Decorating firms and small mural contractors want to print pictures straight onto finished indoor walls in shops, schools and homes. Our customer is a distributor who sells to them and trains them. He needs a vertical direct-to-wall printer for four-colour UV-curing ink. One person runs it. It rolls from room to room, is set up in front of the wall, prints a field, and is moved on for longer pictures without a visible join. Floors are hard but seldom level, plaster is seldom flat, and there is dust and ink mist. The machine is plugged in with the distributor's own mains leads, which fit an IEC C14 inlet.

The maker is a light machine and sheet-metal shop. Its coating line takes nothing longer than 1.25 m, and its tooling budget covers only a few small moulds.

| Need | Target or limit |
|---|---|
| Yearly volume | 200 |
| Print field from one set-up | at least 2.0 m long, 1.4 m high |
| Lowest printed line | no more than 0.55 m above the floor |
| Speed of the printing pass | at least 0.7 m/s |
| Wall relief and set-up error taken up | at least 120 mm |
| Floor out of level | up to 8 mm |
| Height in use | under 2.6 m |
| Doorways, on its own wheels | 750 mm wide |
| Mass, complete | under 100 kg |
| Ink carried | up to 0.5 kg |
| Supply | 230 V, 250 W while printing |
| Stability toward the operator | 10° tilt, as in IEC 62368-1; 140 N pull at 1.5 m |
| Build cost | under €4,500 |

## Design

**Which way to sweep**

The picture is built from fast passes and small steps, so I first decide what moves fast. If the whole machine sweeps along the wall, about 60 kg reverses at every pass. With the mass centre roughly 0.8 m up and 330 mm between axles, the wheels start to lift at 9.81 × 165 / 800 = 2 m/s², and the mast sways long before that. If only a carriage sweeps up and down, I reverse about 10 kg, ink included. So the pass is vertical, and the machine only steps sideways, at 150 mm/s² at most.

**A floor I can trust**

Rolling on the customer's floor is the cheap way to step. But 1 mm of unevenness under one axle, over 330 mm, moves nozzles 2.1 m up by about 6 mm, and the join shows. I therefore bring a floor along: a ladder track on eighteen braked casters, whose stems screw out by up to 10 mm for levelling.

A 2.0 m field needs 2,000 mm, plus 496 mm of base and 20 mm of buffers. Two 1 m sections leave 1,484 mm of travel, so I use three, which give 2,484 mm. Sections of 1 m also fit the coating line. For longer walls, sections and end stops are moved ahead.

Each section has three ties, so that all stand 333 mm apart, close to the 330 mm between axles, and both wheels on a rail sag alike. At 200 N a wheel, and taken as a simple beam, a rail sags up to 0.08 mm. The ties' own bend, about 0.1 mm under a near wheel, is alike as well. With two ties to a section, 500 mm apart, a rail would sag up to about 0.25 mm; with one wheel over a tie and the other 330 mm further on, about 0.2 mm would be left, which moves the nozzles by 1.3 mm, and the join would show.

Flanged wheels on both rails would either bind or need play, and play shows in print. Instead, the wheels on the near rail have a grooved rubber tread that the weight centres on a bevelled strip. The far wheels are plain and don't guide, so the gauge need not be exact. A hook at each end of the base runs in the far rail's slot and keeps the machine from lifting off.

All four wheels drive. At a friction of 0.5, one axle carrying half of 590 N grips with only 147 N; two grip with 295 N, above the 240 N the driver allows. The 0.55 N m stepper is held to 1.1 of its 2.8 A, or 0.22 N m. Through 20:1 and a 30:20 belt, on a 40 mm radius, that gives about 150 N after losses. Acceleration takes 60 × 0.15 = 9 N, and rolling and slope a few tens more. One full motor step moves the machine 0.04 mm.

For moving between rooms, four 130 mm tyres sit on the same axles outside the base, and hang clear while it is on the track. Over tyres and retracted head the machine is 634 mm deep, which suits the doorways' width. Nothing yet raises its 60 kg the 110 mm onto the track, too much for one person; a jack or ramp has to be worked out.

**Mast and lift**

Running the carriage on both mast columns would need two rails parallel over 2 m. I put the cabinet between two 30 × 90 columns on the operator's side, and stand a separate 60 × 60 post on the wall side with one size 20 profile rail. One rail instead of two serves the cost aim. The post is braced to the mast at 1,817 mm. Columns and post are split at 1,340 mm, so the longest piece is 1,110 mm. The lower rail bridges the post's joint by 120 mm, and dowels align both joints.

A 20 mm ball screw 2 m long would whip at about 650 rpm; 0.7 m/s on a 20 mm lead needs 2,100. A 15 mm steel-cord belt has no such limit. The 20-tooth pulley moves it 100 mm a turn, so 0.8 m/s is 2,400 rpm at the motor through 5:1. Stopping in 36 mm takes 0.8² / 0.072 = 8.9 m/s², so a falling carriage needs 10 × (9.81 + 8.9) = 187 N. The 1.27 N m servo gives 1.27 × 5 × 0.9 / 0.0159 = 360 N. Its power-off brake holds 1.3 × 5 / 0.0159 = 409 N against 98 N of weight. At full speed the carriage alone brings 3.2 J to a buffer rated for 5 J. In a runaway the driver's 700 N peak adds 7 J over the 10 mm that the buffer gives, and the motor's inertia more, so the buffers must be stronger, and a runaway has to be tested. The belt, at 200 N a strand, puts 400 N on a reducer shaft rated for 500 N; at the driver's peak the tight strand alone would pull 700 N, so that peak must be set below 500 N.

**Reaching the wall**

The head slides out of the carriage on a size 12 miniature rail. A belt or rack would need a brake, or a motor always under current, to hold the gap. A Tr8 × 2 screw climbs at about 5°, below the 8.5° friction angle of a plastic nut at 0.15, so it locks itself. It gives 152 mm. Two ultrasonic sensors measure the wall, and contact strips 2 mm ahead of the nozzles stop every axis at a touch of 3 N. The ink tanks ride on the carriage beside the head, so the tubes stay short.

**Keeping it upright**

The cabinet stands outside the near rail and pulls the machine toward the operator. I make it of 1.5 mm aluminium, and make the base's wall-side plate of 15 mm steel, which puts about 4 kg where it helps. The frame's other plates and both decks are 8 mm aluminium.

The near casters stand 180 mm outside the near rail, on ties 580 mm long. Straight under the rail, they would let a pull of about 80 N at 1.5 m lift the far casters, and the machine would tip at about 10°, or 8° with the near casters trailing inward. The missing 90 N m over 775 N, the weight without the longer and added ties, asks for 116 mm, and 28 mm more where the casters trail inward. The rest is there because the 80 N is rough.

**Making 200 a year**

Stock 30-series extrusion, sawn and tapped, makes track and mast; a welded frame would need jigs and straightening. Covers and brackets are laser cut and bent, and locating plates are milled. Only the rubber parts and the 800 wheel hubs earn moulds, and these are small; the running strip has a small extrusion die of its own. Gearmotors, rails, bearings, most boards, lamps and printhead are bought.

**Leads, assembly and service**

The lift and travel motors' leads drop through the cabinet's floor. The carriage is fed by three 6 mm cables in a drag chain of 60 mm radius, ten cable diameters. The ink tubes and head leads are cut on a marked board, to within 5 mm, as longer loops would rub the mast. The latching stop button cuts drives and lamps and lets the brake fall.

The track comes first, then the base frame with post and gearmotors on its rear deck, axles from below, cabinet, upper mast, and then the carriage, run onto the rail from above; lift belt and drag chain come last. With the near floor wheels and the skirt off, the axles drop out downward for new travel belts, and a side lid opens the head.

**Check**

- Field: met; 2,424 mm between the travel switches for 2,000, and 1,644 mm of height at full speed for 1,400.
- Lowest line: met at 451 mm, or 461 with the casters fully out; 550 is allowed.
- Pass speed: met by calculation, 0.8 m/s for 0.7.
- Wall relief: met, 152 mm for 120.
- Floor: met, 10 mm of levelling for 8.
- Height: met; 2,355 mm over the top cable, 2,365 with the casters out, under the 2,600.
- Doorway: met in width, 634 of 750 mm. In height it is missed: on its tyres the machine is 2.25 m tall, so at ordinary 2 m doors it has to be laid down and carried. It also has only 14 mm under the base; the end plates' tabs set this, and must come off or fold for door sills. The field can spare 240 mm of height, so the mast must lose that, and some 50 mm more has to be found at its top.
- Mass: 85 kg estimated, 60 for the machine and 25 for the track. A rough sum of all pieces comes nearer 97 kg, so it has to be weighed; wheel loads and rail sag grow with it.
- Ink: within the limit; four 100 ml tanks hold about 0.44 kg, and the 10 kg in the lift sum allows for 0.5 kg.
- Supply: 230 V met, through an IEC C14 inlet. The 24 V side takes about 140 W and the lift averages about 40 W, before the travel motor and losses. So 250 W is close, and to be tested.
- Tilt: met by calculation, about 19° against 10°, with the carriage up, the hooks shut and the near casters trailing inward. The mass centre is then some 880 mm up and 155 + 180 - 28 = 307 mm inside them.
- Pull: met on the track by calculation, about 158 N, and to be tested. To the 120 N m that the near casters would give under the rail, their place adds 775 × 0.152 = 118 N m, and 238 N m over 1.5 m is 158 N. Even if the 80 N were only 62, 140 N would be held. At 140 N the pull turns the machine about its near wheels with 191 N m, and its weight holds 81; the other 110, over 305 mm, put 180 N on each hook. That bends the hook's tongue at some 45 N/mm², and the ties at some 25, both far below yield. With the hooks open 59 N would tip it, and nothing senses that they are shut, so they need switches. On its tyres the pull is missed: 590 N × 316 mm to their outer edge, over 1.5 m, is 124 N. The near tyres must stand at least 40 mm further out, for which the doorway has room.
- Cost: not costed. Stock extrusion, a single lift rail and bought drives serve it, but the parts list has to be priced against €4,500 before release.
- Dust and ink mist: not met yet. The guide blocks have wipers and the axle bearings are sealed, but the cabinet's fan and vents lack filters.

Two more weak spots. The rails are joined midway between two ties, where one wheel can sink a little more than the other; the remaining sag must be judged in print. And the near tyres turn with the axles and pass 10 mm above the ties, so a foot set on a tie can be drawn in; these tyres need guards.

The model that follows has neither a way onto the track, nor the lower mast, nor the tyre guards yet. Next:

1. Settle the way onto the track and the mast's height. This holds up the release.
2. Draw the guards for the near tyres, their wider stance, the stronger buffers, the hook switches, the filters, and end plate tabs that come off or fold. This holds it up too.
3. Weigh and price everything: 97 kg would leave only 3 kg for these parts and the jack or ramp.

design.py (build123d, millimetres) builds the pieces and their assembly, and ends with product, the parts list, where each made piece names the folder of its shop programs. Its other words: bodies: what moves as one, the first standing still; joins: how the copies of a body hold; joints: a tree, each at 0 in the pose drawn; stops: copies that meet at the end of a range; loops: pins that close a linkage; couples: gears, screws, belts and cables; cables: drawn only; order: each copy with the way it comes from, and how far; show: about six seconds of the product at work; along: threaded on before the wire is fixed; yearly: how many are made in a year; spec: the ratings, loads, sizes and flows of such a product; drives: what moves each axis; tools: tool points with their payload; unit: two parts of one bought reducer or screw. Part 1 of 5:

FILE: design.py
"""Vertical direct-to-wall UV printer. x runs along the track, y toward the wall, z up."""
import math

from build123d import *


X, Y, Z = Vector(1, 0, 0), Vector(0, 1, 0), Vector(0, 0, 1)
CUT, BOTH = Mode.SUBTRACT, (-1, 1)

# ---------------------------------------------------------------- sizes

# Metric threads
PITCH = {3: 0.5, 4: 0.7, 5: 0.8, 6: 1, 8: 1.25}
TAP_DRILL = {3: 2.5, 4: 3.3, 5: 4.2, 6: 5, 8: 6.8}
CLEAR = {3: 3.4, 4: 4.5, 5: 5.5, 6: 6.6, 8: 9}
SINK = {3: 6.72, 4: 8.96, 5: 11.2, 6: 13.44, 8: 17.92}  # ISO 10642 heads
CLINCH_HOLE = {3: 4.2, 4: 5.4}
STANDOFF_HOLE, STANDOFF_H = {3: 4.2, 4: 7.1}, 10

# 30-series extrusion, slot 8
CELL, SLOT_W, SLOT_LIP, SLOT_INSIDE, SLOT_SHOULDER, SLOT_FLOOR, SLOT_DEEP = 30, 8.2, 2, 17, 5.2, 9.6, 9
CORE_D, CORNER_HOLE, CORNER_AT, CORNER_R, VOID_WALL = 6.8, 3.5, 11.7, 2, 1.6
END_THREAD = 20  # depth of the M8 in a core hole
NUT_BAR_W = 12  # tapped bars that lie in the slots
SPLICE_L, SPLICE_W, SPLICE_T, SPLICE_HOLES = 180, 25, 5, (-70, -20, 20, 70)
BRACKET_T, BIG_LEG, BIG_HOLE, SMALL_LEG, SMALL_HOLE = 5, 58, 38, 28, 15

# Track
SECTION, SECTIONS, TRACK_X = 1000, 3, -1330
AXLE_Z, TREAD_D, TREAD_SQUASH = 175, 80, 0.1  # the machine's weight flattens the treads on the strips
RAIL_YS, TRACK_TOP, TRACK_ENDS = (92, 412), AXLE_Z - TREAD_D / 2 + TREAD_SQUASH, (TRACK_X, TRACK_X + SECTIONS * SECTION)
STRIP_T, STRIP_PITCH, STRIP_END = 5, 120, 20
STRIP_BEVEL, FLANK = 2, math.tan(math.radians(30))  # the strips' edges and the grooved treads' flanks lean by 30 degrees
STRIP_CROWN = CELL - 2 * STRIP_BEVEL * FLANK
STRIP_HOLES = range(STRIP_END, SECTION, STRIP_PITCH)
TIE_XS, TIE_Y, TIE_L = ((-1163, -830, -497), (-163, 170, 503), (837, 1170, 1503)), -147, 580  # spaced like the axles, so that both wheels sag alike
STEM_YS = (RAIL_YS[0] - 180, *RAIL_YS)  # near caster, well outside the near rail against tipping; gauge screw; far caster
RAIL_Z = TRACK_TOP - STRIP_T - CELL / 2
TIE_Z = RAIL_Z - CELL
STRAP_T, STRAP_INSIDE, STRAP_L, STRAP_HOLE, STRAP_DRAW = 3, 63, 116, 48, 0.5  # the strap under each tie, and the gap at its ears
CASTER_H, CASTER_D, CASTER_TRAIL = TIE_Z - CELL / 2 - STRAP_T, 50, 14
CASTER_STEM, CASTER_NUT, STEM_HOLE = 25, 4, 8.5  # each M8 stem screws out by up to 10 to level the track, and is locked by a nut
TRACK_STOP_T, TRACK_BUFFER, TRACK_BUFFER_AT = 5, (15, 10, 4, 5), (121, 131)  # buffer: diameter, height, thread and its length
TRAVEL_SWITCH_AT, TRAVEL_SWITCH_D, TRAVEL_SWITCH_L = (139, 134), 8, 40  # each sees its track stop 30 before the buffer is met

# Base
DECK_Z, PLATE_T, BASE_LOW = 230, 8, 140
FRAME_X, FRAME_FRONT, FRAME_REAR, DECK_SEAM = 248, -33, 467, 120
FRAME_TOP, BASE_MID = DECK_Z - PLATE_T, (FRAME_FRONT + FRAME_REAR) / 2
SKIRT_T = 1.5
DECK_X, DECK_FRONT = FRAME_X + SKIRT_T, FRAME_FRONT - 2 * SKIRT_T
END_X, SIDE_YS = FRAME_X - PLATE_T / 2, (FRAME_FRONT + 5.5, FRAME_REAR - 5.5)
REAR_T, REAR_H = 15, 80  # the rear side plate, of bright steel flat
DECK_REAR = SIDE_YS[1] + REAR_T / 2
SIDE_SCREW_XS, END_SCREW_YS, CORNER_ZS = (-220, -70, 70, 220), (-5, 105, 132, 300, 440), (156, 196)
FRONT_DECK_SCREWS = [(x, SIDE_YS[0]) for x in SIDE_SCREW_XS] + [(s * END_X, y) for s in BOTH for y in END_SCREW_YS if y < DECK_SEAM]
REAR_DECK_SCREWS = [(x, SIDE_YS[1]) for x in SIDE_SCREW_XS] + [(s * END_X, y) for s in BOTH for y in END_SCREW_YS if y > DECK_SEAM]
SKIRT_SCREWS = ((10, 180), (100, 180))
WINDOW_Y, WINDOW_Z = (142, 285), (151, 209)
LEAD_SLOT, LEAD_Y, SWITCH_SLOT = (210, 16), 55, (16, 10)  # motor and switch leads pass the deck here
# Two tabs under each end plate drop between the rails, lead the wheels onto the strips and meet the buffers; a lip keeps cords out of the wheels
TAB_W, TAB_GAP, TAB_LOW, TAB_LEAD, LIP_LOW = 42, 2, 124, (4, 5), 137
TRAVEL_RANGE = tuple(end - s * (FRAME_X + TRACK_BUFFER[1]) for s, end in zip(BOTH, TRACK_ENDS))
# A hook behind each end plate swings into the far rail's slot; its pivot lies past the slot's lip, so that a pull shuts it
HOOK_AT, HOOK_T, HOOK_BACK, HOOK_REACH, HOOK_GAP, HOOK_SWING = (401, 162), 4, 18, 6, 1.6, 90
HOOK_STOP, HOOK_SHIM = HOOK_BACK + 3.5, 0.3  # the head of an M4 screw stops it both ways
AXLE_X, AXLE_D, AXLE_HOLE, AXLE_PLAY = 165, 20, 24, 0.04  # axle sizes
JOURNAL_D, JOURNAL_L, AXLE_SHOULDER, AXLE_FLAT = 15, 38, 257, 9
KEY_W, KEY_L, KEY_DEEP, KEY_AT = 5, 25, 3, AXLE_SHOULDER + 17  # DIN 6885 key
AXLE_THREAD, WHEEL_WASHER = (6, 14), (6.4, 17, 3)  # size and depth; bore, outside and thickness
BEARING_BOLTS, BEARING_T = 71, 8  # KFL004 flange unit
BEARING_XS = [s * AXLE_X + b * BEARING_BOLTS / 2 for s in BOTH for b in BOTH]
TREAD_SEAT, TREAD_W, FLANGE_D, FLANGE_T = 76, 36, 90, 3  # the grooved wheels on the near rail guide
PLAIN_CORE, PLAIN_W, WHEEL_YS = 70, 40, (RAIL_YS[0], RAIL_YS[1] - 4)  # the wheels on the far rail only carry, so the gauge is free
BOSS_D, BOSS_L, RECESS_D, RECESS_DEEP = 36, 14, 66, 24
TRACK_WHEEL_SET = TREAD_W / 2 + FLANGE_T + BOSS_L / 2
HUB_KEYWAY, HUB_BOSS = JOURNAL_D / 2 + KEY_W - KEY_DEEP + 0.3, (14, 46)  # keyway's reach from the axis; boss radius and height
TYRE_D, TYRE_W, TYRE_EDGE, TYRE_GROOVES = 130, 53, 6, (17, 35)
RIM_D, RIM_W, RIM_SEAT, RIM_LIP, WEB_Z, HUB_RECESS, HUB_WINDOWS = 104, 51, (47, 48.6), 4, (34, 43), (25, 39), 6
HUB_HOLE, HUB_HOLES = (3.2, 4), [Vector(15.2, 0, HUB_BOSS[1]).rotate(Axis.Z, 360 * k / HUB_WINDOWS) for k in range(HUB_WINDOWS)]  # diameter and depth; places

# Belts, 5M x 15, and their gearmotors
BELT_PITCH, BELT_W, BELT_T, SMALL_PULLEY, LARGE_PULLEY, PULLEY_MID = 5, 15, 1.7, (20, 30.6), (30, 46.6), 20.5  # pulleys: teeth and diameter
BELT_Y, AXLE_BELT_Y = 351.5, 25.5
LIFT_X, TRAVEL_X, IDLER_Z = -59, 60, 2290
MOTOR_FACE_Y, MOTOR_PLATE_T, MOTOR_PLATE_X, MOTOR_PLATE_LOW, MOTOR_PLATE_SCREWS = 329, 10, 108, 141, (-100, 12, 100)
REDUCER_PILOT, REDUCER_PCD, REDUCER_THREAD, REDUCER_SHAFT, TENSION_SLOT = 40, 52, 8, 14, 3  # 60 mm planetary reducer
REDUCER_HOLES = [(REDUCER_PCD / 2 * math.cos(math.radians(a)), REDUCER_PCD / 2 * math.sin(math.radians(a))) for a in range(45, 360, 90)]
LIFT_UNIT, TRAVEL_UNIT = (65, 60, 150), (80, 57, 70)  # reducer length, motor frame, motor length
LIFT_RATIO, TRAVEL_RATIO = 5, 20

# Mast
COLUMN_X, COLUMN_Y, MAST_JOINT, MAST_TOP = 225, 45, 1340, 2330
INNER_X, MAST_REAR = COLUMN_X - CELL / 2, 3 * CELL
CROSSBAR_Y, CROSSBAR_ZS = 60, (1325, 1817, 2308)
SPARE_SPLICE_Z, SLOT_STOP_Z, SLOT_STOP_L = 2225, 2106, 22
POST_X, POST_Y = -30, 305
POST_LEFT, POST_REAR = POST_X - CELL, POST_Y + CELL
BRACE_X, ARM_L, ARM_COUNTERBORE = 135, 180, 14
GUIDE_Y, GUIDE_PITCH, LOWER_GUIDE, UPPER_GUIDE = POST_Y + CELL / 2, 60, 1200, 840  # size 20 profile rail
GUIDE_LAP, GUIDE_DOWEL, GUIDE_DOWEL_AT = 120, (5, 20), 9  # the lower rail bridges the post's joint, and a dowel joins it to the upper rail
POST_DOWEL, POST_DOWELS, DOWEL_DEEP = (8, 24), [(s * CELL / 2, s * CELL / 2) for s in BOTH], 13  # in two core holes of the post's joint
STOP_SIZE, STOP_HOLES, STOP_SEAT, STOP_Y = (50, 25, 28), (-3, 15), 18, POST_Y - CELL / 2  # stop block beside each end of the lift rail
BUFFER, BUFFER_AT = (16, 20, 5, 8), 14  # diameter, height, thread and its length; it gives 10
GUARD_T, GUARD_X, GUARD_Y, GUARD_H, GUARD_FOOT, GUARD_SCREWS = 1.5, 26, (337, 385), 57, 20, ((-12, 396), (12, 396))
BELT_WINDOW = (44, 25)  # the lift belt passes the deck here
IDLER_W, IDLER_FLANGE, IDLER_BEARING = 19, (38, 1.5), (10, 22, 6)  # 6900 bearings, pressed in
IDLER_T, IDLER_ZS, IDLER_SCREWS = 5, (-32, 40), ((-15, -10), (-15, 28), (-45, 28))  # heights are from the idler
FLAG_X, FLAG_ZS, FLAG_L, LEDGE_L = -88, (-16, IDLER_ZS[1]), 35, 25  # flag for the limit switch, and ledge for the jack screw
JACK_BLOCK, JACK_AT, JACK_GAP, JACK_L = (CELL, 12, 22), (9, 15), 6, 25
PIN_COLLAR, PIN_GROOVE, PIN_END, PIN_THREAD = (13, 2), (8, 1.05), 2.5, (5, 10)  # diameters and lengths
CHAIN_X, CHAIN_Y, CHAIN_W, CHAIN_H, CHAIN_PITCH, CHAIN_LINKS, END_LINKS, CHAIN_SCREW = -42, 111, 40, 22, 25, 43, 2, 11
TRUNK_D, TRUNK_OFF, CLIP_Z = 16, 19, 2190
CHAIN_R, CHAIN_CABLE, CHAIN_INSIDE = 60, 6, (33, 18)  # in the chain the trunk is three cables side by side, which roll at ten diameters
CORD_D, CORD_CLIP_Z = 7, 430  # a clip outside the right column grips the mains cord and leads it off the track

# Cabinet; heights are from the deck
CABINET = Vector(0, 0, DECK_Z)
CAB_T, CAB_FLOOR, STRIP_Z, SLOPE_Z, CAB_H, SLOPE = 1.5, 11, 723, 760, 1008, 11
CAB_SHIM = (55, 25, 1)  # the shell goes in with room on each side, which slotted shims fill at the screws
CAB_X = INNER_X - CAB_SHIM[2]
CAB_WALL, CAB_BACK, CAB_FLANGE = CAB_X - CAB_T, MAST_REAR - CAB_T, 20
BACK_SCREWS = [(s * (CAB_X - 11), z) for s in BOTH for z in (30, 345, 665, 980)]
CAB_SCREW_ZS = (70, 375, 680)  # into the columns' slots
UP_SLOPE = Vector(0, math.sin(math.radians(SLOPE)), math.cos(math.radians(SLOPE)))
SCREEN_PLANE = Plane(Vector(0, 0, SLOPE_Z) + UP_SLOPE * 120, X, X.cross(UP_SLOPE))
SCREEN, SCREEN_T, SCREEN_GLASS, SCREEN_BODY = (336, 226), 6, (294, 166), (295, 190, 32)  # front frame, glass and rear case
SCREEN_STUDS = [(sx * 159, sy * 85) for sx in BOTH for sy in BOTH]
BUTTON_XS, BUTTON_Z, BUTTON_D = (-159, 82), 741.5, 19
USB_X, USB_HOLE, USB_SCREW, USB_DEEP = 122, (17, 15), 14, 22  # twin USB-A socket
DOOR_X, DOOR_DEEP, PIVOT, PIVOT_D, DOOR_GAP = 204.5, 16, (-196, 8), 6, 1.6  # hidden pivots
DOOR_Z = (CAB_FLOOR + CAB_T + DOOR_GAP, STRIP_Z - DOOR_GAP)
DOOR_SWING, STAY_DOOR, STAY_FLOOR, STAY_W, STAY_T, STAY_POST = 105, (-106, 10), (60, 25), 12, 1.5, 4  # a slotted stay ends the door's swing
LATCH_X, LATCH_Z, LATCH_HOLE, LATCH_SCREWS = 168, 408, 16, (-30, -68)
STRIKE_X, STRIKE_Y, STRIKE_H, DOOR_PAD = 190, 18, 70, (10, 60, 3)  # the door squeezes the foam pad by a third
PANEL_T, PANEL_X, PANEL_Z = 1.5, 180, (100, 660)  # mounting plate
PANEL_Y = MAST_REAR - STANDOFF_H - PANEL_T
PANEL_SCREWS = [(s * 168, z) for s in BOTH for z in (PANEL_Z[0] + 12, PANEL_Z[1] - 12)]
DRIVER, SUPPLY_48, SUPPLY_24, CONTACTOR, RESISTOR = (104, 76, 34), (225, 124, 41), (159, 97, 30), (44, 50, 34), (80, 48, 26)  # width, height and depth
PANEL_UNITS = {"Lift driver": (DRIVER, (-70, 168)), "Travel driver": (DRIVER, (70, 168)), "48 V supply": (SUPPLY_48, (-50, 465)),
               "24 V supply": (SUPPLY_24, (-78, 600)), "Contactor": (CONTACTOR, (125, 455)), "Brake resistor": (RESISTOR, (122, 600))}
UNIT_EAR, WIRE_Y = 6, 23
BOARD, BOARD_T, BOARD_AT, BOARD_EDGE = (130, 80), 1.6, (-95, 310), 5  # supply board
BOARD_PLUGS = {"supply": (-46, 33), "reset": (-28, 33), "stop": (-6, 33), "contactor": (27, 32), "carriage": (45, 30), "computer": (-46, -33), "fan": (-32, -33),
               "controller": (-14, -33), "brake": (20, -33), "release": (44, -33)}
CONTROLLER, CONTROLLER_AT = (160, 110), (85, 310)
FAN_AT, FAN_HOLES, FAN_T, INLET_AT, INLET_HOLE, INLET_SCREW = (-130, 705), 50, 15, (150, 60), (28.4, 48.4), 20
ELBOW_AT, ELBOW_D = (55, 850), 20
EARTH_AT, FLOOR_EARTH_AT, DOOR_EARTH_AT, PANEL_EARTH_AT = (95, 60), (-150, 66), (-150, 60), (120, 390)
VENTS = [(-170 + 14 * k, 60) for k in range(12)]

# Carriage; sizes are from the plate's left face, the lift rail and the depth rail
CARRIAGE = Vector(-98, GUIDE_Y, 1600)
LIFT_RANGE, DEPTH_RANGE = (-1160, 560), (-150, 2)
CAR_T, CAR_Y, CAR_Z, CAR_STEP = 8, (-65, 98), (-196, 150), (60, 70)  # the plate's upper rear corner is stepped back
BLOCK_ZS, BLOCK_L, BLOCK_HOLES = (-101, 61), 78, [(sy * 16, sz * 18) for sy in BOTH for sz in BOTH]  # HGH20CA
STRIKER, STRIKER_Y, STRIKER_SCREW = (26, 20, 25), -33, 6  # beside the outer end of each ball block, to meet the buffers
STRIKER_ZS = [z + s * (BLOCK_L - STRIKER[0]) / 2 for s, z in zip(BOTH, BLOCK_ZS)]
CAR_SCREWS = [(y, middle + z) for middle in BLOCK_ZS for y, z in BLOCK_HOLES] + [(STRIKER_Y, z + s * STRIKER_SCREW) for z in STRIKER_ZS for s in BOTH]
SLIDE_YS, SLIDE_H, SLIDE_HOLES = (-13, 67), 13, [(sy * 10, sz * 10) for sy in BOTH for sz in BOTH]  # MGN12H
SLIDE_L, SLIDE_PITCH, SLIDE_END = 295, 25, 10
BLOCK_THREAD, SLIDE_THREAD, NEMA17_THREAD, SPRING_WASHER = 6, 3.5, 4.5, (3.1, 5.6, 1)  # depths of the bought parts' threads; DIN 7980 M3
CLAMP_Y, CLAMP_Z, CLAMP_W, CLAMP_H, CLAMP_T, CLAMP_HOLES = BELT_Y - GUIDE_Y, sum(BLOCK_ZS) / 2, 35, 82, 10, [(s * 12.5, z) for s in BOTH for z in (-30, 0, 30)]
CLAMP_CHANNEL, CLAMP_GROOVE, CLAMP_GROOVES = BELT_W + 0.6, (BELT_W + 3.4, 3, BELT_T + 2.2), 16  # eight teeth of each end
CLAMP_DEEP = BELT_T - 0.2  # the channel squeezes the belt's back
SPACER_T = LIFT_X - SMALL_PULLEY[1] / 2 - BELT_T - CARRIAGE.X - CAR_T
SCREW_X, SCREW_Z, LEAD, NUT_Y, NUT_SIZE, NUT_HOLE = -7, -97, 2, 95, (12, 20, 26), 8.5  # Tr8 x 2
DEPTH_PLATE_T, DEPTH_PLATE_SCREWS, NEMA17_HOLES, NEMA17_PILOT = 6, (-31, 31), [(sx * 15.5, sy * 15.5) for sx in BOTH for sy in BOTH], 22
DEPTH_SWITCH, SWITCH_HOLE = (-48, -50), 8
HOME_SWITCH, HOME_LEAD, HOME_T, HOME_FEET = Vector(-76, 265, 280), (-81, 225), 3, (17, 29)  # it faces the carriage plate over the last 36 of the lift
LIMIT_AT, LIMIT_HOLE = (44, 135), 7  # the limit switch looks over the plate's edge, and sees the flag over the last 40 of the lift
SADDLE_T, SADDLE_X, SADDLE_Y, SADDLE_ROOF, SADDLE_SCREWS = 3, -104, (-216, 10), 80, [(y, z) for y in (-52, 2) for z in (112, 138)]
RACK_T, RACK_X, RACK_Y, RACK_Z, RACK_INNER = 1.5, -141, (-216, 30), (-36, 10), -12
TANK_X, TANK_YS, TANK, CAP_TILT = (RACK_X + SADDLE_X) / 2, (-42, -92, -142, -192), (33, 40, 92), 45
RACK_SCREWS = [((a + b) / 2, -22) for a, b in zip(TANK_YS, TANK_YS[1:])]
TUBE_CLIP_H, TUBE_CLIP_OFF, TUBE_CLIP_TURN, TUBE_CLIP_THREAD = 32, 25, 10, 8  # a clip under the rack leads the tube of the tank nearest the mast away from it
TUBE_WAY = Y.rotate(Axis.Z, -TUBE_CLIP_TURN)
TUBE_CLIP_AT = Vector(TANK_X, TANK_YS[-1], RACK_Z[0]) + TUBE_WAY * TUBE_CLIP_OFF
BOX_T, BOX_X, BOX_Y, BOX_Z, BOX_FLANGE = 1.5, -152, (-20, CAR_Y[1]), (-193, -123), 17
BOX_SCREWS = [(y, z) for y in (BOX_Y[0] + 10, BOX_Y[1] - 10) for z in (-180, -132)]
LID_SCREWS, LID_LIP = [(BOX_X + 10, y - s * 14) for s, y in zip(BOTH, BOX_Y)], 2
BOX_SOCKET_XS, BOX_SOCKET_Z, SOCKET_D, SOCKET_PLATE = (-76, -49, -22), -157, 12, (88, 36, 1)
DEPTH_DRIVER, DEPTH_DRIVER_AT = (74, 55, 21), (-92, 58)
HANGER_T, HANGER_Y, HANGER_Z, HANGER_SCREWS = 3, (CHAIN_Y + 2 * CHAIN_R + TRUNK_OFF - GUIDE_Y, -32), (-56, 30), ((-48, -32), (-48, 16))
HANGER_X, LINK_Z, PLUG_Z = CHAIN_X - CARRIAGE.X, -38, 12

# Head; sizes are from the middle of its tail
HEAD_X, HEAD_Z, HEAD_L, COVER_T, SPINE_T = 42, 75, 406, 1.5, 6
HEAD = CARRIAGE + Vector(-SLIDE_H - HEAD_X, -38, 0)
SPINE_X = HEAD_X - SPINE_T
TAIL_Y, TAIL_T, NOSE_Y, NOSE_T = 6, 6, 400, 8  # walls inside the cover
WALL_ZS, NOSE_ZS, COVER_SCREW_X = (-55, 55), (-58, 0, 58), 20
TAB_Y = NUT_Y + CARRIAGE.Y - HEAD.Y
SLIDE_START, DEPTH_FLAG = 1, (138, DEPTH_SWITCH[1])  # a screw's head trips the depth switch at full retraction
SHIELD_T, SHIELD_L, SHIELD_SLOT, SHIELD_SLOT_Z = 1, 34, (18, 3), 29
COVER_WINDOW, COVER_WINDOW_Y, SIDE_LID_T = (340, 114), 198, 1  # the side lid comes off for dampers, printhead, board and lamp screws
SIDE_LID_SCREWS = [(y, s * 65.5) for s, ys in zip(BOTH, ((215, 355), (70, 215, 355))) for y in ys]
NOZZLE_OUT = NOSE_T + 3  # the nozzles lie 1 behind the shield's face
CONTACT, CONTACT_Z, CONTACT_LEAD_X = (64, 8, 5), 61, 8  # a contact strip over and under them stands 1 ahead of the shield
DATUM_Z, DATUM_PIN, CAM_HEAD, CAM_THROW = 29, (2.5, 10), 6, 0.5  # a cam screw turns the printhead about a dowel, half a degree each way
NOZZLE_AT, NOZZLE, PRINTHEAD_HOLES = (-2, -25), (44, 40), [(sx * 24, sz * 29) for sx in BOTH for sz in BOTH]
DAMPER_XS, DAMPER, DAMPER_Y, HOLDER_T, HOLDER_SCREWS = (-16.5, -5.5, 5.5, 16.5), (10, 44, 30), 318, 1.5, ((328, -52), (346, -52))
HEAD_BOARD, HEAD_BOARD_AT = (130, 90), (115, 10)
RIBBON_AT, RIBBON_SLOT, RIBBON_SCREW, HEAD_SOCKET_AT = (4, -40), (36, 10), 23, (12, -60)  # sockets in the tail plate
ANGLED_PLUG, ANGLED_PLUG_TURN = (17, 18), 50  # height and reach; it points down and left, so that the head's power lead stays clear of the mast
ANGLED_WAY = -Z.rotate(Axis.Y, ANGLED_PLUG_TURN)
INK_XS, INK_Z, INK_SLOT = (-28, -18, -8, 2), -15, (44, 10)
INK_D, BARB_D, BARB_BORE = 4, 3, 1.6  # ink tube 4 x 2.5, pushed onto barbs
INK_X = sum(INK_XS) / len(INK_XS)
LAMP, LAMP_Y, LAMP_FOOT, LAMP_FEET = (76, 145, 40), 238, 3, [(sx * 25, y) for sx in BOTH for y in (20, 125)]
LAMP_SNOUT, LAMP_WINDOW = (52, 22, 21), (48, 16)  # the snout brings the window to 4 behind the nozzles
LAMP_SLOT, LAMP_SLOT_Y = (48, 14), 206  # the leads enter the cover here
SENSOR_X, SENSOR_T, SENSOR_D, SENSOR_YS, SENSOR_SCREWS = 56, 2, 18, {-1: 58, 1: 128}, (-10, -20)
LAMP_MID, LASER_AT = LAMP_FOOT + LAMP[2] / 2, (28, 52)


# ---------------------------------------------------------------- features that many pieces share

def spot(point, z=Z, x=None):
    """A place with its z along a direction."""
    return Location(Plane(origin=Vector(point), x_dir=x, z_dir=z))


def block(xs, ys, zs, mode=Mode.ADD):
    with Locations(tuple(sum(span) / 2 for span in (xs, ys, zs))):
        Box(*(abs(b - a) for a, b in (xs, ys, zs)), mode=mode)


def about(middle, size):
    return middle - size / 2, middle + size / 2


def rods(points, way, d, length, mode=Mode.ADD):
    with Locations(*[spot(p, way) for p in points]):
        Cylinder(d / 2, length, align=(Align.CENTER, Align.CENTER, Align.MIN), mode=mode)


def holes(points, way, d, depth):
    rods(points, way, d, depth, CUT)


def blind_threads(points, way, d, depth):
    """Tapped to a depth, and drilled three pitches further."""
    holes(points, way, d, depth)
    holes(points, way, TAP_DRILL[d], depth + 3 * PITCH[d])


def countersunk(points, way, d, depth):
    """Clearance holes for ISO 10642 screws."""
    holes(points, way, CLEAR[d], depth)
    with Locations(*[spot(p, way) for p in points]):
        Cone(SINK[d] / 2, CLEAR[d] / 2, (SINK[d] - CLEAR[d]) / 2, align=(Align.CENTER, Align.CENTER, Align.MIN), mode=CUT)


def outline(plane, corners):
    """A sketch from corners (u, v) or (u, v, radius)."""
    points = [c[:2] for c in corners]
    clockwise = sum(a[0] * b[1] - a[1] * b[0] for a, b in zip(points, points[1:] + points[:1])) < 0
    with BuildSketch(plane) as sketch:
        Polygon(*(points[::-1] if clockwise else points), align=None)
        for u, v, radius in (c for c in corners if len(c) == 3):
            fillet(sketch.vertices().sort_by_distance((u, v, 0))[0], radius)
    return sketch.sketch


def pad(point, way, across, size, depth, radius=0, mode=Mode.ADD):
    """A rectangle with round corners, extruded from a point; at half its width the ends are round."""
    with BuildSketch(Plane(Vector(point), across, way)) as sketch:
        if radius == size[1] / 2:
            SlotOverall(*size)
        elif radius:
            RectangleRounded(*size, radius)
        else:
            Rectangle(*size)
    extrude(sketch.sketch, depth, way, mode=mode)


def prism(axis, corners, span, mode=Mode.ADD):
    """An outline extruded along an axis; its corners are (y, z), (x, z) or (x, y)."""
    plane = Plane.YZ.offset(span[0]) if axis == X else Plane.XZ.offset(-span[0]) if axis == Y else Plane.XY.offset(span[0])
    extrude(outline(plane, corners), span[1] - span[0], axis, mode=mode)


def folded(axis, middle, t, span):
    """Sheet of thickness t along a middle line, bent at its corners with an inside radius of t."""
    points = [Vector(p) for p in middle]
    ways = [(b - a).normalized() for a, b in zip(points, points[1:])]
    sides = {-1: [], 1: []}
    for p, before, after in zip(points, ways[:1] + ways, ways + ways[-1:]):
        mitre, turn = Z.cross(before + after) / (1 + before.dot(after)), before.cross(after).Z
        for s in BOTH:
            q = p + mitre * s * t / 2
            sides[s].append((q.X, q.Y, t if turn * s > 0 else 2 * t) if abs(turn) > 1e-6 else (q.X, q.Y))
    prism(axis, sides[-1] + sides[1][::-1], span)


def turned(profile, mode=Mode.ADD):
    """A profile of (radius, z), revolved about z."""
    revolve(outline(Plane.XZ, profile), Axis.Z, mode=mode)


def hexagon(point, way, flats, depth, mode=Mode.ADD):
    with BuildSketch(Plane(origin=Vector(point), z_dir=way)) as sketch:
        RegularPolygon(flats / 2, 6, major_radius=False)
    extrude(sketch.sketch, depth, way, mode=mode)


def corner_holes(size, middle=(0, 0)):
    return [(middle[0] + sx * (size[0] / 2 - BOARD_EDGE), middle[1] + sy * (size[1] / 2 - BOARD_EDGE)) for sx in BOTH for sy in BOTH]


def ear_holes(size, middle=(0, 0)):
    return [(middle[0] + s * (size[0] / 2 + UNIT_EAR), middle[1]) for s in BOTH]


ORIGIN = [(0, 0, 0)]


# ---------------------------------------------------------------- extrusions and their fittings

def cells(nx, ny):
    return [((i - (nx - 1) / 2) * CELL, (j - (ny - 1) / 2) * CELL) for i in range(nx) for j in range(ny)]


def slotted_section(nx, ny):
    """nx by ny cells: a T-slot in each outer face, a void between neighbours, and a core hole for M8 in each."""
    face, core = CELL / 2, CELL / 2 - SLOT_DEEP
    slot = [(face + 1, SLOT_W / 2), (face - SLOT_LIP, SLOT_W / 2), (face - SLOT_LIP, SLOT_INSIDE / 2), (face - SLOT_SHOULDER, SLOT_INSIDE / 2), (core, SLOT_FLOOR / 2)]
    web = SLOT_INSIDE / 2 + VOID_WALL
    void = [(face + 1, face - VOID_WALL), (web, face - VOID_WALL), (web, web - core + SLOT_FLOOR / 2), (core, SLOT_FLOOR / 2)]
    with BuildSketch() as section:
        RectangleRounded(nx * CELL, ny * CELL, CORNER_R)
        for x, y in cells(nx, ny):
            with Locations((x, y)):
                Circle(CORE_D / 2, mode=CUT)
                for angle, dx, dy in ((0, 1, 0), (90, 0, 1), (180, -1, 0), (270, 0, -1)):
                    half = void if (x + dx * CELL, y + dy * CELL) in cells(nx, ny) else slot
                    Polygon(*half, *[(u, -v) for u, v in half[::-1]], align=None, rotation=angle, mode=CUT)
        if nx > 1 and ny > 1:
            Rectangle(CELL - 2 * web, CELL - 2 * web, mode=CUT)
        with GridLocations((nx - 1) * CELL + 2 * CORNER_AT, (ny - 1) * CELL + 2 * CORNER_AT, 2, 2):
            Circle(CORNER_HOLE / 2, mode=CUT)
    return section.sketch


def extrusion(nx, ny, length, tapped=(), dowelled=()):
    """Its core holes are tapped, or reamed for dowels, at the ends listed: -1 is the lower one."""
    with BuildPart() as p:
        extrude(slotted_section(nx, ny), length, Z)
        for s in tapped:
            holes([(x, y, length * (s > 0)) for x, y in cells(nx, ny)], -s * Z, 8, END_THREAD)
        for s in dowelled:
            holes([(x, y, length * (s > 0)) for x, y in POST_DOWELS], -s * Z, POST_DOWEL[0], DOWEL_DEEP)
    return p.part


def make_track_rail():
    return extrusion(1, 1, SECTION, tapped=BOTH)


def make_track_tie():
    """The holes under the rails, for a screw and a caster's stem, set the gauge"""
    with BuildPart() as p:
        extrude(slotted_section(1, 2), TIE_L, Z)
        holes([(-CELL / 2, -CELL / 2, y - TIE_Y) for y in STEM_YS], X, STEM_HOLE, CELL)
    return p.part


def make_lower_column():
    return extrusion(1, 3, MAST_JOINT - DECK_Z, tapped=[-1])


def make_upper_column():
    return extrusion(1, 3, MAST_TOP - MAST_JOINT)


def make_crossbar():
    return extrusion(1, 2, 2 * INNER_X)


def make_lower_post():
    return extrusion(2, 2, MAST_JOINT - DECK_Z, tapped=[-1], dowelled=[1])


def make_upper_post():
    return extrusion(2, 2, MAST_TOP - MAST_JOINT, dowelled=[-1])


def make_brace():
    return extrusion(1, 1, POST_REAR - MAST_REAR, tapped=[-1])


def make_brace_arm():
    """Joins the brace's end to the back of the post"""
    with BuildPart() as p:
        extrude(slotted_section(1, 1), ARM_L, Z)
        holes([(0, CELL / 2, CELL / 2)], -Y, CLEAR[8], CELL)
        holes([(0, CELL / 2, CELL / 2)], -Y, ARM_COUNTERBORE, SLOT_DEEP)
    return p.part


def flat_bar(span, w, t, xs, d):
    with BuildPart() as p:
        pad((sum(span) / 2, 0, 0), Z, X, (span[1] - span[0], w), t)
        holes([(x, 0, 0) for x in xs], Z, d, t)
    return p.part


def guide_holes(length):
    return range(GUIDE_PITCH // 2, length, GUIDE_PITCH)


def make_splice_bar():
    return flat_bar(about(0, SPLICE_L), SPLICE_W, SPLICE_T, SPLICE_HOLES, CLEAR[6])


def make_splice_nut_bar():
    return flat_bar(about(0, SPLICE_L), NUT_BAR_W, 5, SPLICE_HOLES, 6)


def make_strip_nut_bar():
    return flat_bar((5, SECTION - 5), NUT_BAR_W, 5, STRIP_HOLES, 4)


def make_lower_rail_nut_bar():
    return flat_bar((5, LOWER_GUIDE - GUIDE_LAP - 5), NUT_BAR_W, 5, guide_holes(LOWER_GUIDE - GUIDE_LAP), 5)


def make_upper_rail_nut_bar():
    return flat_bar((5, UPPER_GUIDE + GUIDE_LAP - 5), NUT_BAR_W, 5, guide_holes(UPPER_GUIDE + GUIDE_LAP), 5)


def make_slot_stop():
    """A short bar screwed into the left column's front slot."""
    return flat_bar(about(0, SLOT_STOP_L), SPLICE_W, SPLICE_T, [0], CLEAR[6])


def strip_section():
    half = [(CELL / 2, 0), (CELL / 2, STRIP_T - STRIP_BEVEL), (STRIP_CROWN / 2, STRIP_T)]
    return half + [(-y, z) for y, z in half[::-1]]


def make_running_strip():
    with BuildPart() as p:
        prism(X, strip_section(), (0, SECTION))
        countersunk([(x, 0, STRIP_T) for x in STRIP_HOLES], -Z, 4, STRIP_T)
    return p.part


def make_tie_strap():
    """Passes under the tie and draws it up against the rail; its origin is on the rail's underside."""
    side, ear, floor = (STRAP_INSIDE + STRAP_T) / 2, -STRAP_DRAW - STRAP_T / 2, -CELL - STRAP_T / 2
    with BuildPart() as p:
        folded(Y, [(-STRAP_L / 2, ear), (-side, ear), (-side, floor), (side, floor), (side, ear), (STRAP_L / 2, ear)], STRAP_T, about(0, CELL))
        holes([(s * STRAP_HOLE, 0, -STRAP_DRAW) for s in BOTH] + [(CELL / 2, 0, -CELL)], -Z, CLEAR[6], STRAP_T)
        holes([(-CELL / 2, 0, -CELL)], -Z, STEM_HOLE, STRAP_T)
    return p.part


def make_caster_plate():
    """Seats a near caster as high as the far ones, which stand under straps"""
    return flat_bar(about(0, CELL), CELL, STRAP_T, [0], STEM_HOLE)


def make_rail_stop():
    with BuildPart() as p:
        pad((0, 0, 0), Z, X, STOP_SIZE[:2], STOP_SIZE[2])
        holes([(x, 0, 0) for x in STOP_HOLES], Z, CLEAR[6], STOP_SEAT)
        holes([(x, 0, STOP_SEAT) for x in STOP_HOLES], Z, 11, STOP_SIZE[2] - STOP_SEAT)
        blind_threads([(-STOP_SIZE[0] / 2, 0, BUFFER_AT)], X, BUFFER[2], BUFFER[3] + 2)
    return p.part


def make_track_stop():
    """Screwed to the end of the near rail; it carries a buffer and is the travel switch's target"""
    near, far, low, top = RAIL_YS[0] - 12, TRAVEL_SWITCH_AT[0] + 8, RAIL_Z - 12, BASE_LOW - 1
    knee = RAIL_YS[0] + CELL / 2 + 4
    with BuildPart() as p:
        prism(X, [(near, low, 3), (knee, low, 6), (far, TAB_LOW, 3), (far, top, 3), (knee, top, 3), (knee, RAIL_Z + 12, 3), (near, RAIL_Z + 12, 3)], about(0, TRACK_STOP_T))
        holes([(-TRACK_STOP_T / 2, RAIL_YS[0], RAIL_Z)], X, CLEAR[8], TRACK_STOP_T)
        holes([(-TRACK_STOP_T / 2, *TRACK_BUFFER_AT)], X, TRACK_BUFFER[2], TRACK_STOP_T)
    return p.part


def slot_nut(d):
    """For slot 8; its origin is on the extrusion's face."""
    half = [(3.9, -0.7), (3.9, -SLOT_LIP), (7.9, -SLOT_LIP), (7.9, -5.2), (5.4, -7.7)]
    with BuildPart() as p:
        prism(X, half + [(-y, z) for y, z in half[::-1]], (-7, 7))
        holes(ORIGIN, -Z, d, 8)
    return p.part


def corner_bracket(leg, hole, ys):
    with BuildPart() as p:
        prism(Y, [(0, 0), (leg, 0), (leg, BRACKET_T), (BRACKET_T, leg), (0, leg)], about(0, leg))
        block((BRACKET_T, leg), about(0, leg - 6), (BRACKET_T, leg), CUT)
        if len(ys) > 1:
            prism(Y, [(0, 0), (0.75 * leg, 0), (0, 0.75 * leg)], about(0, 3))
        holes([(hole, y, 0) for y in ys], Z, CLEAR[6], BRACKET_T)
        holes([(0, y, hole) for y in ys], X, CLEAR[6], BRACKET_T)
    return p.part


def make_corner_bracket():
    return corner_bracket(BIG_LEG, BIG_HOLE, about(0, CELL))


def make_small_bracket():
    return corner_bracket(SMALL_LEG, SMALL_HOLE, [0])


CASTER_AXLE = Vector(0, -CASTER_TRAIL, CASTER_D / 2 - CASTER_H)


def make_caster_fork():
    """With its brake pedal."""
    with BuildPart() as p:
        turned([(0, CASTER_STEM - CASTER_NUT), (4, CASTER_STEM - CASTER_NUT), (4, -CASTER_NUT), (17, -CASTER_NUT), (18, -6), (18, -12), (0, -12)])
        for s in BOTH:
            prism(X, [(12, -10), (-15, -10), (-23, CASTER_AXLE.Z - 7, 6), (-9, CASTER_AXLE.Z - 7, 6)], about(s * 11.5, 2))
        block((-12.5, 12.5), (-15, 12), (-14, -10))
        prism(X, [(-14, -10), (-30, -12), (-43, -19), (-42, -21), (-29, -14.5), (-14, -14)], about(0, 18))
        rods([CASTER_AXLE - X * 14.5], X, 8, 29)
    return p.part


def make_caster_wheel():
    with BuildPart() as p:
        turned([(4.1, -10.3), (8, -10.3), (8, -6), (13, -6), (14, -10), (17, -10), (17, 10), (14, 10), (13, 6), (8, 6), (8, 10.3), (4.1, 10.3)])
    return p.part


def make_caster_tyre():
    with BuildPart() as p:
        turned([(17, -10), (CASTER_D / 2, -10, 5), (CASTER_D / 2, 10, 5), (17, 10)])
    return p.part


def buffer(d, high, thread, length):
    """A round buffer on a threaded stud."""
    with BuildPart() as p:
        turned([(0, -length), (thread / 2, -length), (thread / 2, 0), (d / 2, 0), (d / 2, high, 1.5), (0, high)])
    return p.part


# ---------------------------------------------------------------- base

def make_front_deck():
    with BuildPart() as p:
        prism(Z, [(-DECK_X, DECK_FRONT, 3), (DECK_X, DECK_FRONT, 3), (DECK_X, DECK_SEAM), (-DECK_X, DECK_SEAM)], (0, PLATE_T))
        pad((0, LEAD_Y, 0), Z, X, LEAD_SLOT, PLATE_T, LEAD_SLOT[1] / 2, CUT)
        countersunk([(x, y, PLATE_T) for x, y in FRONT_DECK_SCREWS], -Z, 4, PLATE_T)
        holes([(s * COLUMN_X, COLUMN_Y + y, 0) for s in BOTH for _, y in cells(1, 3)], Z, CLEAR[8], PLATE_T)
    return p.part


def make_rear_deck():
    with BuildPart() as p:
        prism(Z, [(-DECK_X, DECK_SEAM + 1), (DECK_X, DECK_SEAM + 1), (DECK_X, DECK_REAR, 3), (-DECK_X, DECK_REAR, 3)], (0, PLATE_T))
        pad((LIFT_X, BELT_Y + 1, 0), Z, X, BELT_WINDOW, PLATE_T, 4, CUT)
        countersunk([(x, y, PLATE_T) for x, y in REAR_DECK_SCREWS], -Z, 4, PLATE_T)
        countersunk([(x, MOTOR_FACE_Y + MOTOR_PLATE_T / 2, PLATE_T) for x in MOTOR_PLATE_SCREWS], -Z, 5, PLATE_T)
        countersunk([(POST_X + x, POST_Y + y, 0) for x, y in cells(2, 2)], Z, 8, PLATE_T)
        holes([(LIFT_X + x, y, 0) for x, y in GUARD_SCREWS], Z, 4, PLATE_T)
        holes([(HOME_SWITCH.X + x, HOME_SWITCH.Y, 0) for x in HOME_FEET], Z, 4, PLATE_T)
        pad((*HOME_LEAD, 0), Z, X, SWITCH_SLOT, PLATE_T, SWITCH_SLOT[1] / 2, CUT)
    return p.part


def side_plate(t, high):
    """Carries two axle bearings; an axle drops out of its slots for a change of belts. Its origin is at the axles' height."""
    end, top = FRAME_X - PLATE_T, FRAME_TOP - AXLE_Z
    with BuildPart() as p:
        prism(Y, [(-end, top - high), (end, top - high), (end, top), (-end, top)], about(0, t))
        countersunk([(x, -t / 2, 0) for x in BEARING_XS], Y, 8, t)
        blind_threads([(x, 0, top) for x in SIDE_SCREW_XS], -Z, 4, 10)
        for s in BOTH:
            pad((s * AXLE_X, -t / 2, top - high), Y, Z, (2 * (high - top) + AXLE_HOLE, AXLE_HOLE), t, AXLE_HOLE / 2, CUT)
            blind_threads([(s * end, 0, z - AXLE_Z) for z in CORNER_ZS], -s * X, 4, 10)
    return p.part


def make_side_plate():
    return side_plate(PLATE_T, FRAME_TOP - BASE_LOW)


def make_rear_side_plate():
    """It weighs down the wall side against mast and cabinet"""
    return side_plate(REAR_T, REAR_H)


def make_end_plate(side):
    lip, tab = RAIL_YS[0] - CELL / 2 - 6, RAIL_YS[0] + CELL / 2 + TAB_GAP
    near = [(lip - 3, BASE_LOW), (lip, LIP_LOW), (tab, LIP_LOW), (tab, TAB_LOW + TAB_LEAD[1]), (tab + TAB_LEAD[0], TAB_LOW), (tab + TAB_W, TAB_LOW), (tab + TAB_W + 8, BASE_LOW)]
    edge = [(y, z - BASE_LOW) for y, z in near + [(sum(RAIL_YS) - y, z) for y, z in near[::-1]]]
    with BuildPart() as p:
        prism(X, [(FRAME_FRONT, 0), *edge, (DECK_REAR, 0), (DECK_REAR, FRAME_TOP - BASE_LOW), (FRAME_FRONT, FRAME_TOP - BASE_LOW)], about(0, PLATE_T))
        pad((-PLATE_T / 2, sum(WINDOW_Y) / 2, sum(WINDOW_Z) / 2 - BASE_LOW), X, Y, (WINDOW_Y[1] - WINDOW_Y[0], WINDOW_Z[1] - WINDOW_Z[0]), PLATE_T, 4, CUT)
        holes([(-PLATE_T / 2, TRAVEL_SWITCH_AT[0], TRAVEL_SWITCH_AT[1] - BASE_LOW)], X, TRAVEL_SWITCH_D + 0.4, PLATE_T)
        countersunk([(side * PLATE_T / 2, y, z - BASE_LOW) for y in SIDE_YS for z in CORNER_ZS], -side * X, 4, PLATE_T)
        holes([(-PLATE_T / 2, y, z - BASE_LOW) for y, z in (*SKIRT_SCREWS, HOOK_AT, (HOOK_AT[0] - HOOK_STOP, HOOK_AT[1] + HOOK_STOP))], X, 4, PLATE_T)
        blind_threads([(0, y, FRAME_TOP - BASE_LOW) for y in END_SCREW_YS], -Z, 4, 10)
    return p.part


def make_left_end_plate():
    return make_end_plate(-1)


def make_right_end_plate():
    return make_end_plate(1)


def make_rail_hook():
    """Its origin is on its pivot. It swings up to set the machine down, to lift it off and to roll it on the floor"""
    face, slot = RAIL_YS[1] - CELL / 2 - HOOK_AT[0], RAIL_Z - HOOK_AT[1]
    tip, throat, (low, high), top = face + HOOK_REACH, face - 3, about(slot, SLOT_W - 2 * HOOK_GAP), HOOK_STOP + 6
    with BuildPart() as p:
        prism(X, [(-HOOK_BACK, low, 4), (tip, low, 2), (tip, high, 2), (throat, high, 2), (throat, -20, 4), (10, -10, 6), (10, 8, 6), (-8, top, 3), (-HOOK_BACK, top, 2)], about(0, HOOK_T))
        holes([(-HOOK_T / 2, 0, 0)], X, PIVOT_D + 0.2, HOOK_T)
    return p.part


def make_travel_switch():
    with BuildPart() as p:
        rods([(0, 0, 4)], -Z, TRAVEL_SWITCH_D, TRAVEL_SWITCH_L + 4)
    return p.part


def make_switch_bracket():
    """Holds the lift's home switch upright; its origin is on the deck"""
    t, middle = HOME_T, HOME_SWITCH.Z - DECK_Z
    with BuildPart() as p:
        folded(Y, [(t / 2, middle + 15), (t / 2, t / 2), (HOME_FEET[1] + 7, t / 2)], t, about(0, 16))
        holes([(x, 0, 0) for x in HOME_FEET], Z, CLEAR[4], t)
        holes([(0, 0, middle + s * SWITCH_HOLE) for s in BOTH], X, 3, t)
    return p.part


def make_skirt():
    side, front = DECK_X - SKIRT_T / 2, DECK_FRONT + SKIRT_T / 2
    with BuildPart() as p:
        folded(Z, [(-side, DECK_SEAM), (-side, front), (side, front), (side, DECK_SEAM)], SKIRT_T, (0, FRAME_TOP - BASE_LOW - 0.5))
        holes([(s * AXLE_X, DECK_FRONT, AXLE_Z - BASE_LOW) for s in BOTH], Y, AXLE_HOLE, SKIRT_T)
        holes([(-DECK_X, y, z - BASE_LOW) for y, z in SKIRT_SCREWS], X, CLEAR[4], 2 * DECK_X)
    return p.part


def make_motor_plate():
    """Both gearmotors hang on it; the travel unit slides in slots to tension its belt"""
    top, low = FRAME_TOP - AXLE_Z, MOTOR_PLATE_LOW - AXLE_Z
    with BuildPart() as p:
        prism(Y, [(-MOTOR_PLATE_X, low, 10), (MOTOR_PLATE_X, low, 10), (MOTOR_PLATE_X, top), (-MOTOR_PLATE_X, top)], (0, MOTOR_PLATE_T))
        holes([(LIFT_X, 0, 0)], Y, REDUCER_PILOT, MOTOR_PLATE_T)
        holes([(LIFT_X + x, 0, z) for x, z in REDUCER_HOLES], Y, CLEAR[5], MOTOR_PLATE_T)
        for (x, z), d in [((0, 0), REDUCER_PILOT + 0.4)] + [(hole, CLEAR[5]) for hole in REDUCER_HOLES]:
            pad((TRAVEL_X + x, 0, z), Y, X, (d + TENSION_SLOT, d), MOTOR_PLATE_T, d / 2, CUT)
        blind_threads([(x, MOTOR_PLATE_T / 2, top) for x in MOTOR_PLATE_SCREWS], -Z, 5, 14)
    return p.part

def make_axle():
    """Bright bar with a keyed journal at each end, and a flat along it for the set screws"""
    r, journal, end = (AXLE_D - AXLE_PLAY) / 2, (JOURNAL_D - AXLE_PLAY) / 2, AXLE_SHOULDER + JOURNAL_L
    half = [(0, end), (journal - 1, end), (journal, end - 1), (journal, AXLE_SHOULDER), (r - 0.5, AXLE_SHOULDER), (r, AXLE_SHOULDER - 0.5)]
    with BuildPart() as p:
        turned(half + [(x, -z) for x, z in half[::-1]])
        for s in BOTH:
            blind_threads([(0, 0, s * end)], -s * Z, *AXLE_THREAD)
            pad((JOURNAL_D / 2 - KEY_DEEP, 0, s * KEY_AT), X, Z, (KEY_L, KEY_W), KEY_DEEP, KEY_W / 2, CUT)
        block((AXLE_FLAT, r), (-r, r), (-end, end), CUT)
    return p.part


def make_track_wheel():
    """Its flanges back the flanks of its tread"""
    bore, tread, flange, w = AXLE_D / 2, TREAD_SEAT / 2, FLANGE_D / 2, TREAD_W / 2
    face, end, floor = w + FLANGE_T, w + FLANGE_T + BOSS_L, RECESS_DEEP - w - FLANGE_T
    with BuildPart() as p:
        turned([(bore, floor + 0.5), (bore + 0.5, floor), (RECESS_D / 2, floor), (RECESS_D / 2, -face), (flange, -face), (flange, -w), (tread, -w), (tread, w), (flange, w),
                (flange, face), (BOSS_D / 2, face), (BOSS_D / 2, end - 1), (BOSS_D / 2 - 1, end), (bore + 0.5, end), (bore, end - 0.5)])
        holes([(0, 0, TRACK_WHEEL_SET)], X, 6, BOSS_D / 2)
    return p.part


def tread_groove():
    """(radius, z) across the tread: its floor and both flanks bear on the strip, so the weight centres the wheel without play."""
    half = [(TREAD_D / 2, STRIP_CROWN / 2), (FLANGE_D / 2, (STRIP_CROWN + (FLANGE_D - TREAD_D) * FLANK) / 2)]
    return [(r, -z) for r, z in half[::-1]] + half


def make_track_tread():
    """Hard rubber, vulcanised onto the track wheel and skimmed true to its bore"""
    seat, rim, w = TREAD_SEAT / 2, FLANGE_D / 2, TREAD_W / 2
    with BuildPart() as p:
        turned([(seat, -w), (rim, -w), *tread_groove(), (rim, w), (seat, w)])
    return p.part


def make_plain_wheel():
    with BuildPart() as p:
        turned([(AXLE_D / 2, -PLAIN_W / 2), (PLAIN_CORE / 2, -PLAIN_W / 2), (PLAIN_CORE / 2, PLAIN_W / 2), (BOSS_D / 2, PLAIN_W / 2),
                (BOSS_D / 2, TRACK_WHEEL_SET + BOSS_L / 2), (AXLE_D / 2, TRACK_WHEEL_SET + BOSS_L / 2)])
        holes([(0, 0, TRACK_WHEEL_SET)], X, 6, BOSS_D / 2)
    return p.part


def make_plain_tread():
    with BuildPart() as p:
        turned([(PLAIN_CORE / 2, -PLAIN_W / 2), (TREAD_D / 2, -PLAIN_W / 2, 1), (TREAD_D / 2, PLAIN_W / 2, 1), (PLAIN_CORE / 2, PLAIN_W / 2)])
    return p.part


def hub_profile(bore):
    """The hub's half section, between the points that bore gives for its middle."""
    lip = RIM_W - RIM_LIP
    return bore + [(18, HUB_BOSS[1], 2), (21, WEB_Z[1], 3), (42, WEB_Z[1], 4), (47.5, RIM_W, 1.5), (RIM_D / 2 - 0.2, RIM_W, 1.5), (RIM_D / 2, lip), (RIM_SEAT[1], lip, 1.6),
                   (RIM_SEAT[0], 1), (43.8, 1), (43, WEB_Z[0], 3), (16.5, WEB_Z[0], 3)]


def hub_windows():
    """Six windows that narrow toward the back of the web, for draft."""
    for k in range(HUB_WINDOWS):
        rooms = [outline(Plane.XY.offset(z).rotated((0, 0, 360 * (k + 0.5) / HUB_WINDOWS)), [(25 - more, -3.5 - more, 2.5), (38 + more, -8 - more, 3), (38 + more, 8 + more, 3), (25 - more, 3.5 + more, 2.5)])
                 for z, more in ((WEB_Z[0] - 1, 0), (WEB_Z[1] + 1, 0.4))]
        loft(rooms, ruled=True, mode=CUT)


def make_wheel_hub():
    r, (recess, floor) = JOURNAL_D / 2, HUB_RECESS
    with BuildPart() as p:
        turned(hub_profile([(HUB_BOSS[0], 0), (r + 0.6, 0), (r, 0.6), (r, floor), (recess / 2, floor), (recess / 2, HUB_BOSS[1])]))
        hub_windows()
        block((0, HUB_KEYWAY), about(0, KEY_W), (0, floor), CUT)
        holes(HUB_HOLES, -Z, *HUB_HOLE)
    return p.part


def make_tyre():
    r, lip, glue = TYRE_D / 2, RIM_W - RIM_LIP, 0.05
    grooves = [corner for z in TYRE_GROOVES for corner in ((r, z - 1), (r - 0.6, z - 0.4), (r - 0.6, z + 0.4), (r, z + 1))]
    with BuildPart() as p:
        turned([(RIM_SEAT[0] + glue, 1), (RIM_SEAT[0] + 3, 0), (r, 0, TYRE_EDGE), *grooves, (r, TYRE_W, TYRE_EDGE), (RIM_D / 2 + 2, TYRE_W), (RIM_D / 2 + glue, RIM_W - 1),
                (RIM_D / 2 + glue, lip), (RIM_SEAT[1] + glue, lip, 1.6)])
    return p.part


def make_wheel_key():
    with BuildPart() as p:
        pad((0, 0, 0), Z, X, (KEY_L, KEY_W), KEY_W, KEY_W / 2)
    return p.part


def make_bearing_housing():
    with BuildPart() as p:
        prism(Z, [(-54.2, 0, 9.5), (0, -31.9, 27.5), (54.2, 0, 9.5), (0, 31.9, 27.5)], (0, BEARING_T))
        rods(ORIGIN, Z, 50, 17)
        turned([(0, 0), (14.05, 0), (14.05, 4.95), (17.05, 4.95), (17.05, 13.05), (14.05, 13.05), (14.05, 17), (0, 17)], CUT)
        holes([(x, 0, 0) for x in about(0, BEARING_BOLTS)], Z, 10, BEARING_T)
    return p.part


def make_bearing_insert():
    with BuildPart() as p:
        turned([(10, 2), (14, 2), (14, 5), (17, 5), (17, 13), (14, 13), (14, 25), (10, 25)])
        holes([(0, 0, 21)], X, 4, 15)
    return p.part


def toothed(teeth, d, z):
    """The section of a 5M pulley."""
    with BuildSketch(Plane.XY.offset(z)) as sketch:
        Circle(d / 2)
        with PolarLocations(d / 2 - 0.5, teeth):
            Circle(1.55, mode=CUT)
    return sketch.sketch


def pulley(teeth, d, bore, hub=0):
    """Without a hub, its set screw lies sunk between the teeth."""
    with BuildPart() as p:
        extrude(toothed(teeth, d, 12), 17, Z)
        rods([(0, 0, 10), (0, 0, 29)], Z, d + 5, 2)
        if hub:
            rods(ORIGIN, Z, hub, 10)
        holes(ORIGIN, Z, bore, 31)
        holes([(0, 0, 5 if hub else PULLEY_MID)], X, 5, d / 2)
        if bore == REDUCER_SHAFT:
            block(about(0, KEY_W), (0, 9.3), (0, 31), CUT)
    return p.part


def make_motor_pulley():
    """The belt runs over the middle of the reducer's shaft; the lift belt is set to 200 N a strand."""
    return pulley(*SMALL_PULLEY, REDUCER_SHAFT)


def make_axle_pulley():
    return pulley(*LARGE_PULLEY, AXLE_D, 34)


def belt(d1, d2, centres):
    """A loop from the origin along x, drawn as its back without the teeth"""
    lean = math.asin((d1 - d2) / 2 / centres)
    with BuildPart() as p:
        with BuildSketch():
            for more, mode in ((BELT_T, Mode.ADD), (0, CUT)):
                a, b = [[(x + (d / 2 + more) * math.sin(lean), s * (d / 2 + more) * math.cos(lean)) for s in BOTH] for x, d in ((0, d1), (centres, d2))]
                with BuildLine():
                    Line(a[0], b[0])
                    ThreePointArc(b[0], (centres + d2 / 2 + more, 0), b[1])
                    Line(b[1], a[1])
                    ThreePointArc(a[1], (-d1 / 2 - more, 0), a[0])
                make_face(mode=mode)
        extrude(amount=BELT_W / 2, both=True)
    return p.part


def make_lift_belt():
    """Cut from the roll; its two ends meet in the clamp, but it is drawn closed"""
    return belt(SMALL_PULLEY[1], SMALL_PULLEY[1], IDLER_Z - AXLE_Z)


def make_travel_belt():
    return belt(SMALL_PULLEY[1], LARGE_PULLEY[1], AXLE_X - TRAVEL_X)


def make_axle_belt():
    return belt(LARGE_PULLEY[1], LARGE_PULLEY[1], 2 * AXLE_X)


def reducer(unit):
    length = unit[0]
    with BuildPart() as p:
        turned([(7.03, 3), (REDUCER_PILOT / 2 - 0.5, 3), (REDUCER_PILOT / 2 - 0.01, 2.5), (REDUCER_PILOT / 2 - 0.01, 0), (30, 0), (30, 18 - length), (21, 18 - length), (21, -13.95), (7.03, -13.95)])
        pad((0, 0, -length), Z, X, (60, 60), 18, 4)
        holes([(0, 0, -length)], Z, 26, 18)
        holes([(x, y, 0) for x, y in REDUCER_HOLES], -Z, 5, REDUCER_THREAD)
    return p.part


def make_reducer_output():
    """Shaft with its key, and the planet carrier; the gears and bearings are not drawn"""
    with BuildPart() as p:
        turned([(0, 35), (6.5, 35), (6.99, 34.5), (6.99, -14), (20.5, -14), (20.5, -36), (6.5, -36), (6.5, -20), (0, -20)])
        block(about(0, KEY_W), (4, 9), (7.5, 32.5))
    return p.part


def motor(unit):
    length, frame, body = unit
    with BuildPart() as p:
        pad((0, 0, -length), -Z, X, (frame, frame), 8, 4)
        pad((0, 0, -length - 8), -Z, X, (frame, frame), body - 30, 12)
        pad((0, 0, -length - body + 22), -Z, X, (frame - 4, frame - 4), 22, 10)
        rods([(x, 0, -length - body) for x in (-13, 13)], -Z, 14, 10)
        holes([(0, 0, -length)], -Z, 12.06, body - 25)
        holes([(0, 0, -length - 11.95)], -Z, 31, body - 49.9)
    return p.part


def rotor(unit):
    """Shaft with its magnets, and the sun pinion."""
    length, _, body = unit
    with BuildPart() as p:
        rods([(0, 0, -21)], -Z, 12, length + body - 47)
        rods([(0, 0, -length - 12)], -Z, 30, body - 50)
    return p.part


def make_lift_reducer():
    return reducer(LIFT_UNIT)


def make_lift_motor():
    return motor(LIFT_UNIT)


def make_lift_rotor():
    return rotor(LIFT_UNIT)


def make_travel_reducer():
    return reducer(TRAVEL_UNIT)


def make_travel_motor():
    return motor(TRAVEL_UNIT)


def make_travel_rotor():
    return rotor(TRAVEL_UNIT)


def make_belt_guard():
    t, (front, rear) = GUARD_T, (y - BELT_Y for y in GUARD_Y)
    side, wall = GUARD_X - t / 2, rear - t / 2
    with BuildPart() as p:
        folded(Z, [(-side, front), (-side, wall), (side, wall), (side, front)], t, (2 * t + 0.5, GUARD_H))
        folded(X, [(wall, GUARD_H), (wall, t / 2), (rear + GUARD_FOOT, t / 2)], t, about(0, 2 * GUARD_X - 4 * t))
        holes([(x, y - BELT_Y, 0) for x, y in GUARD_SCREWS], Z, CLEAR[4], t)
    return p.part
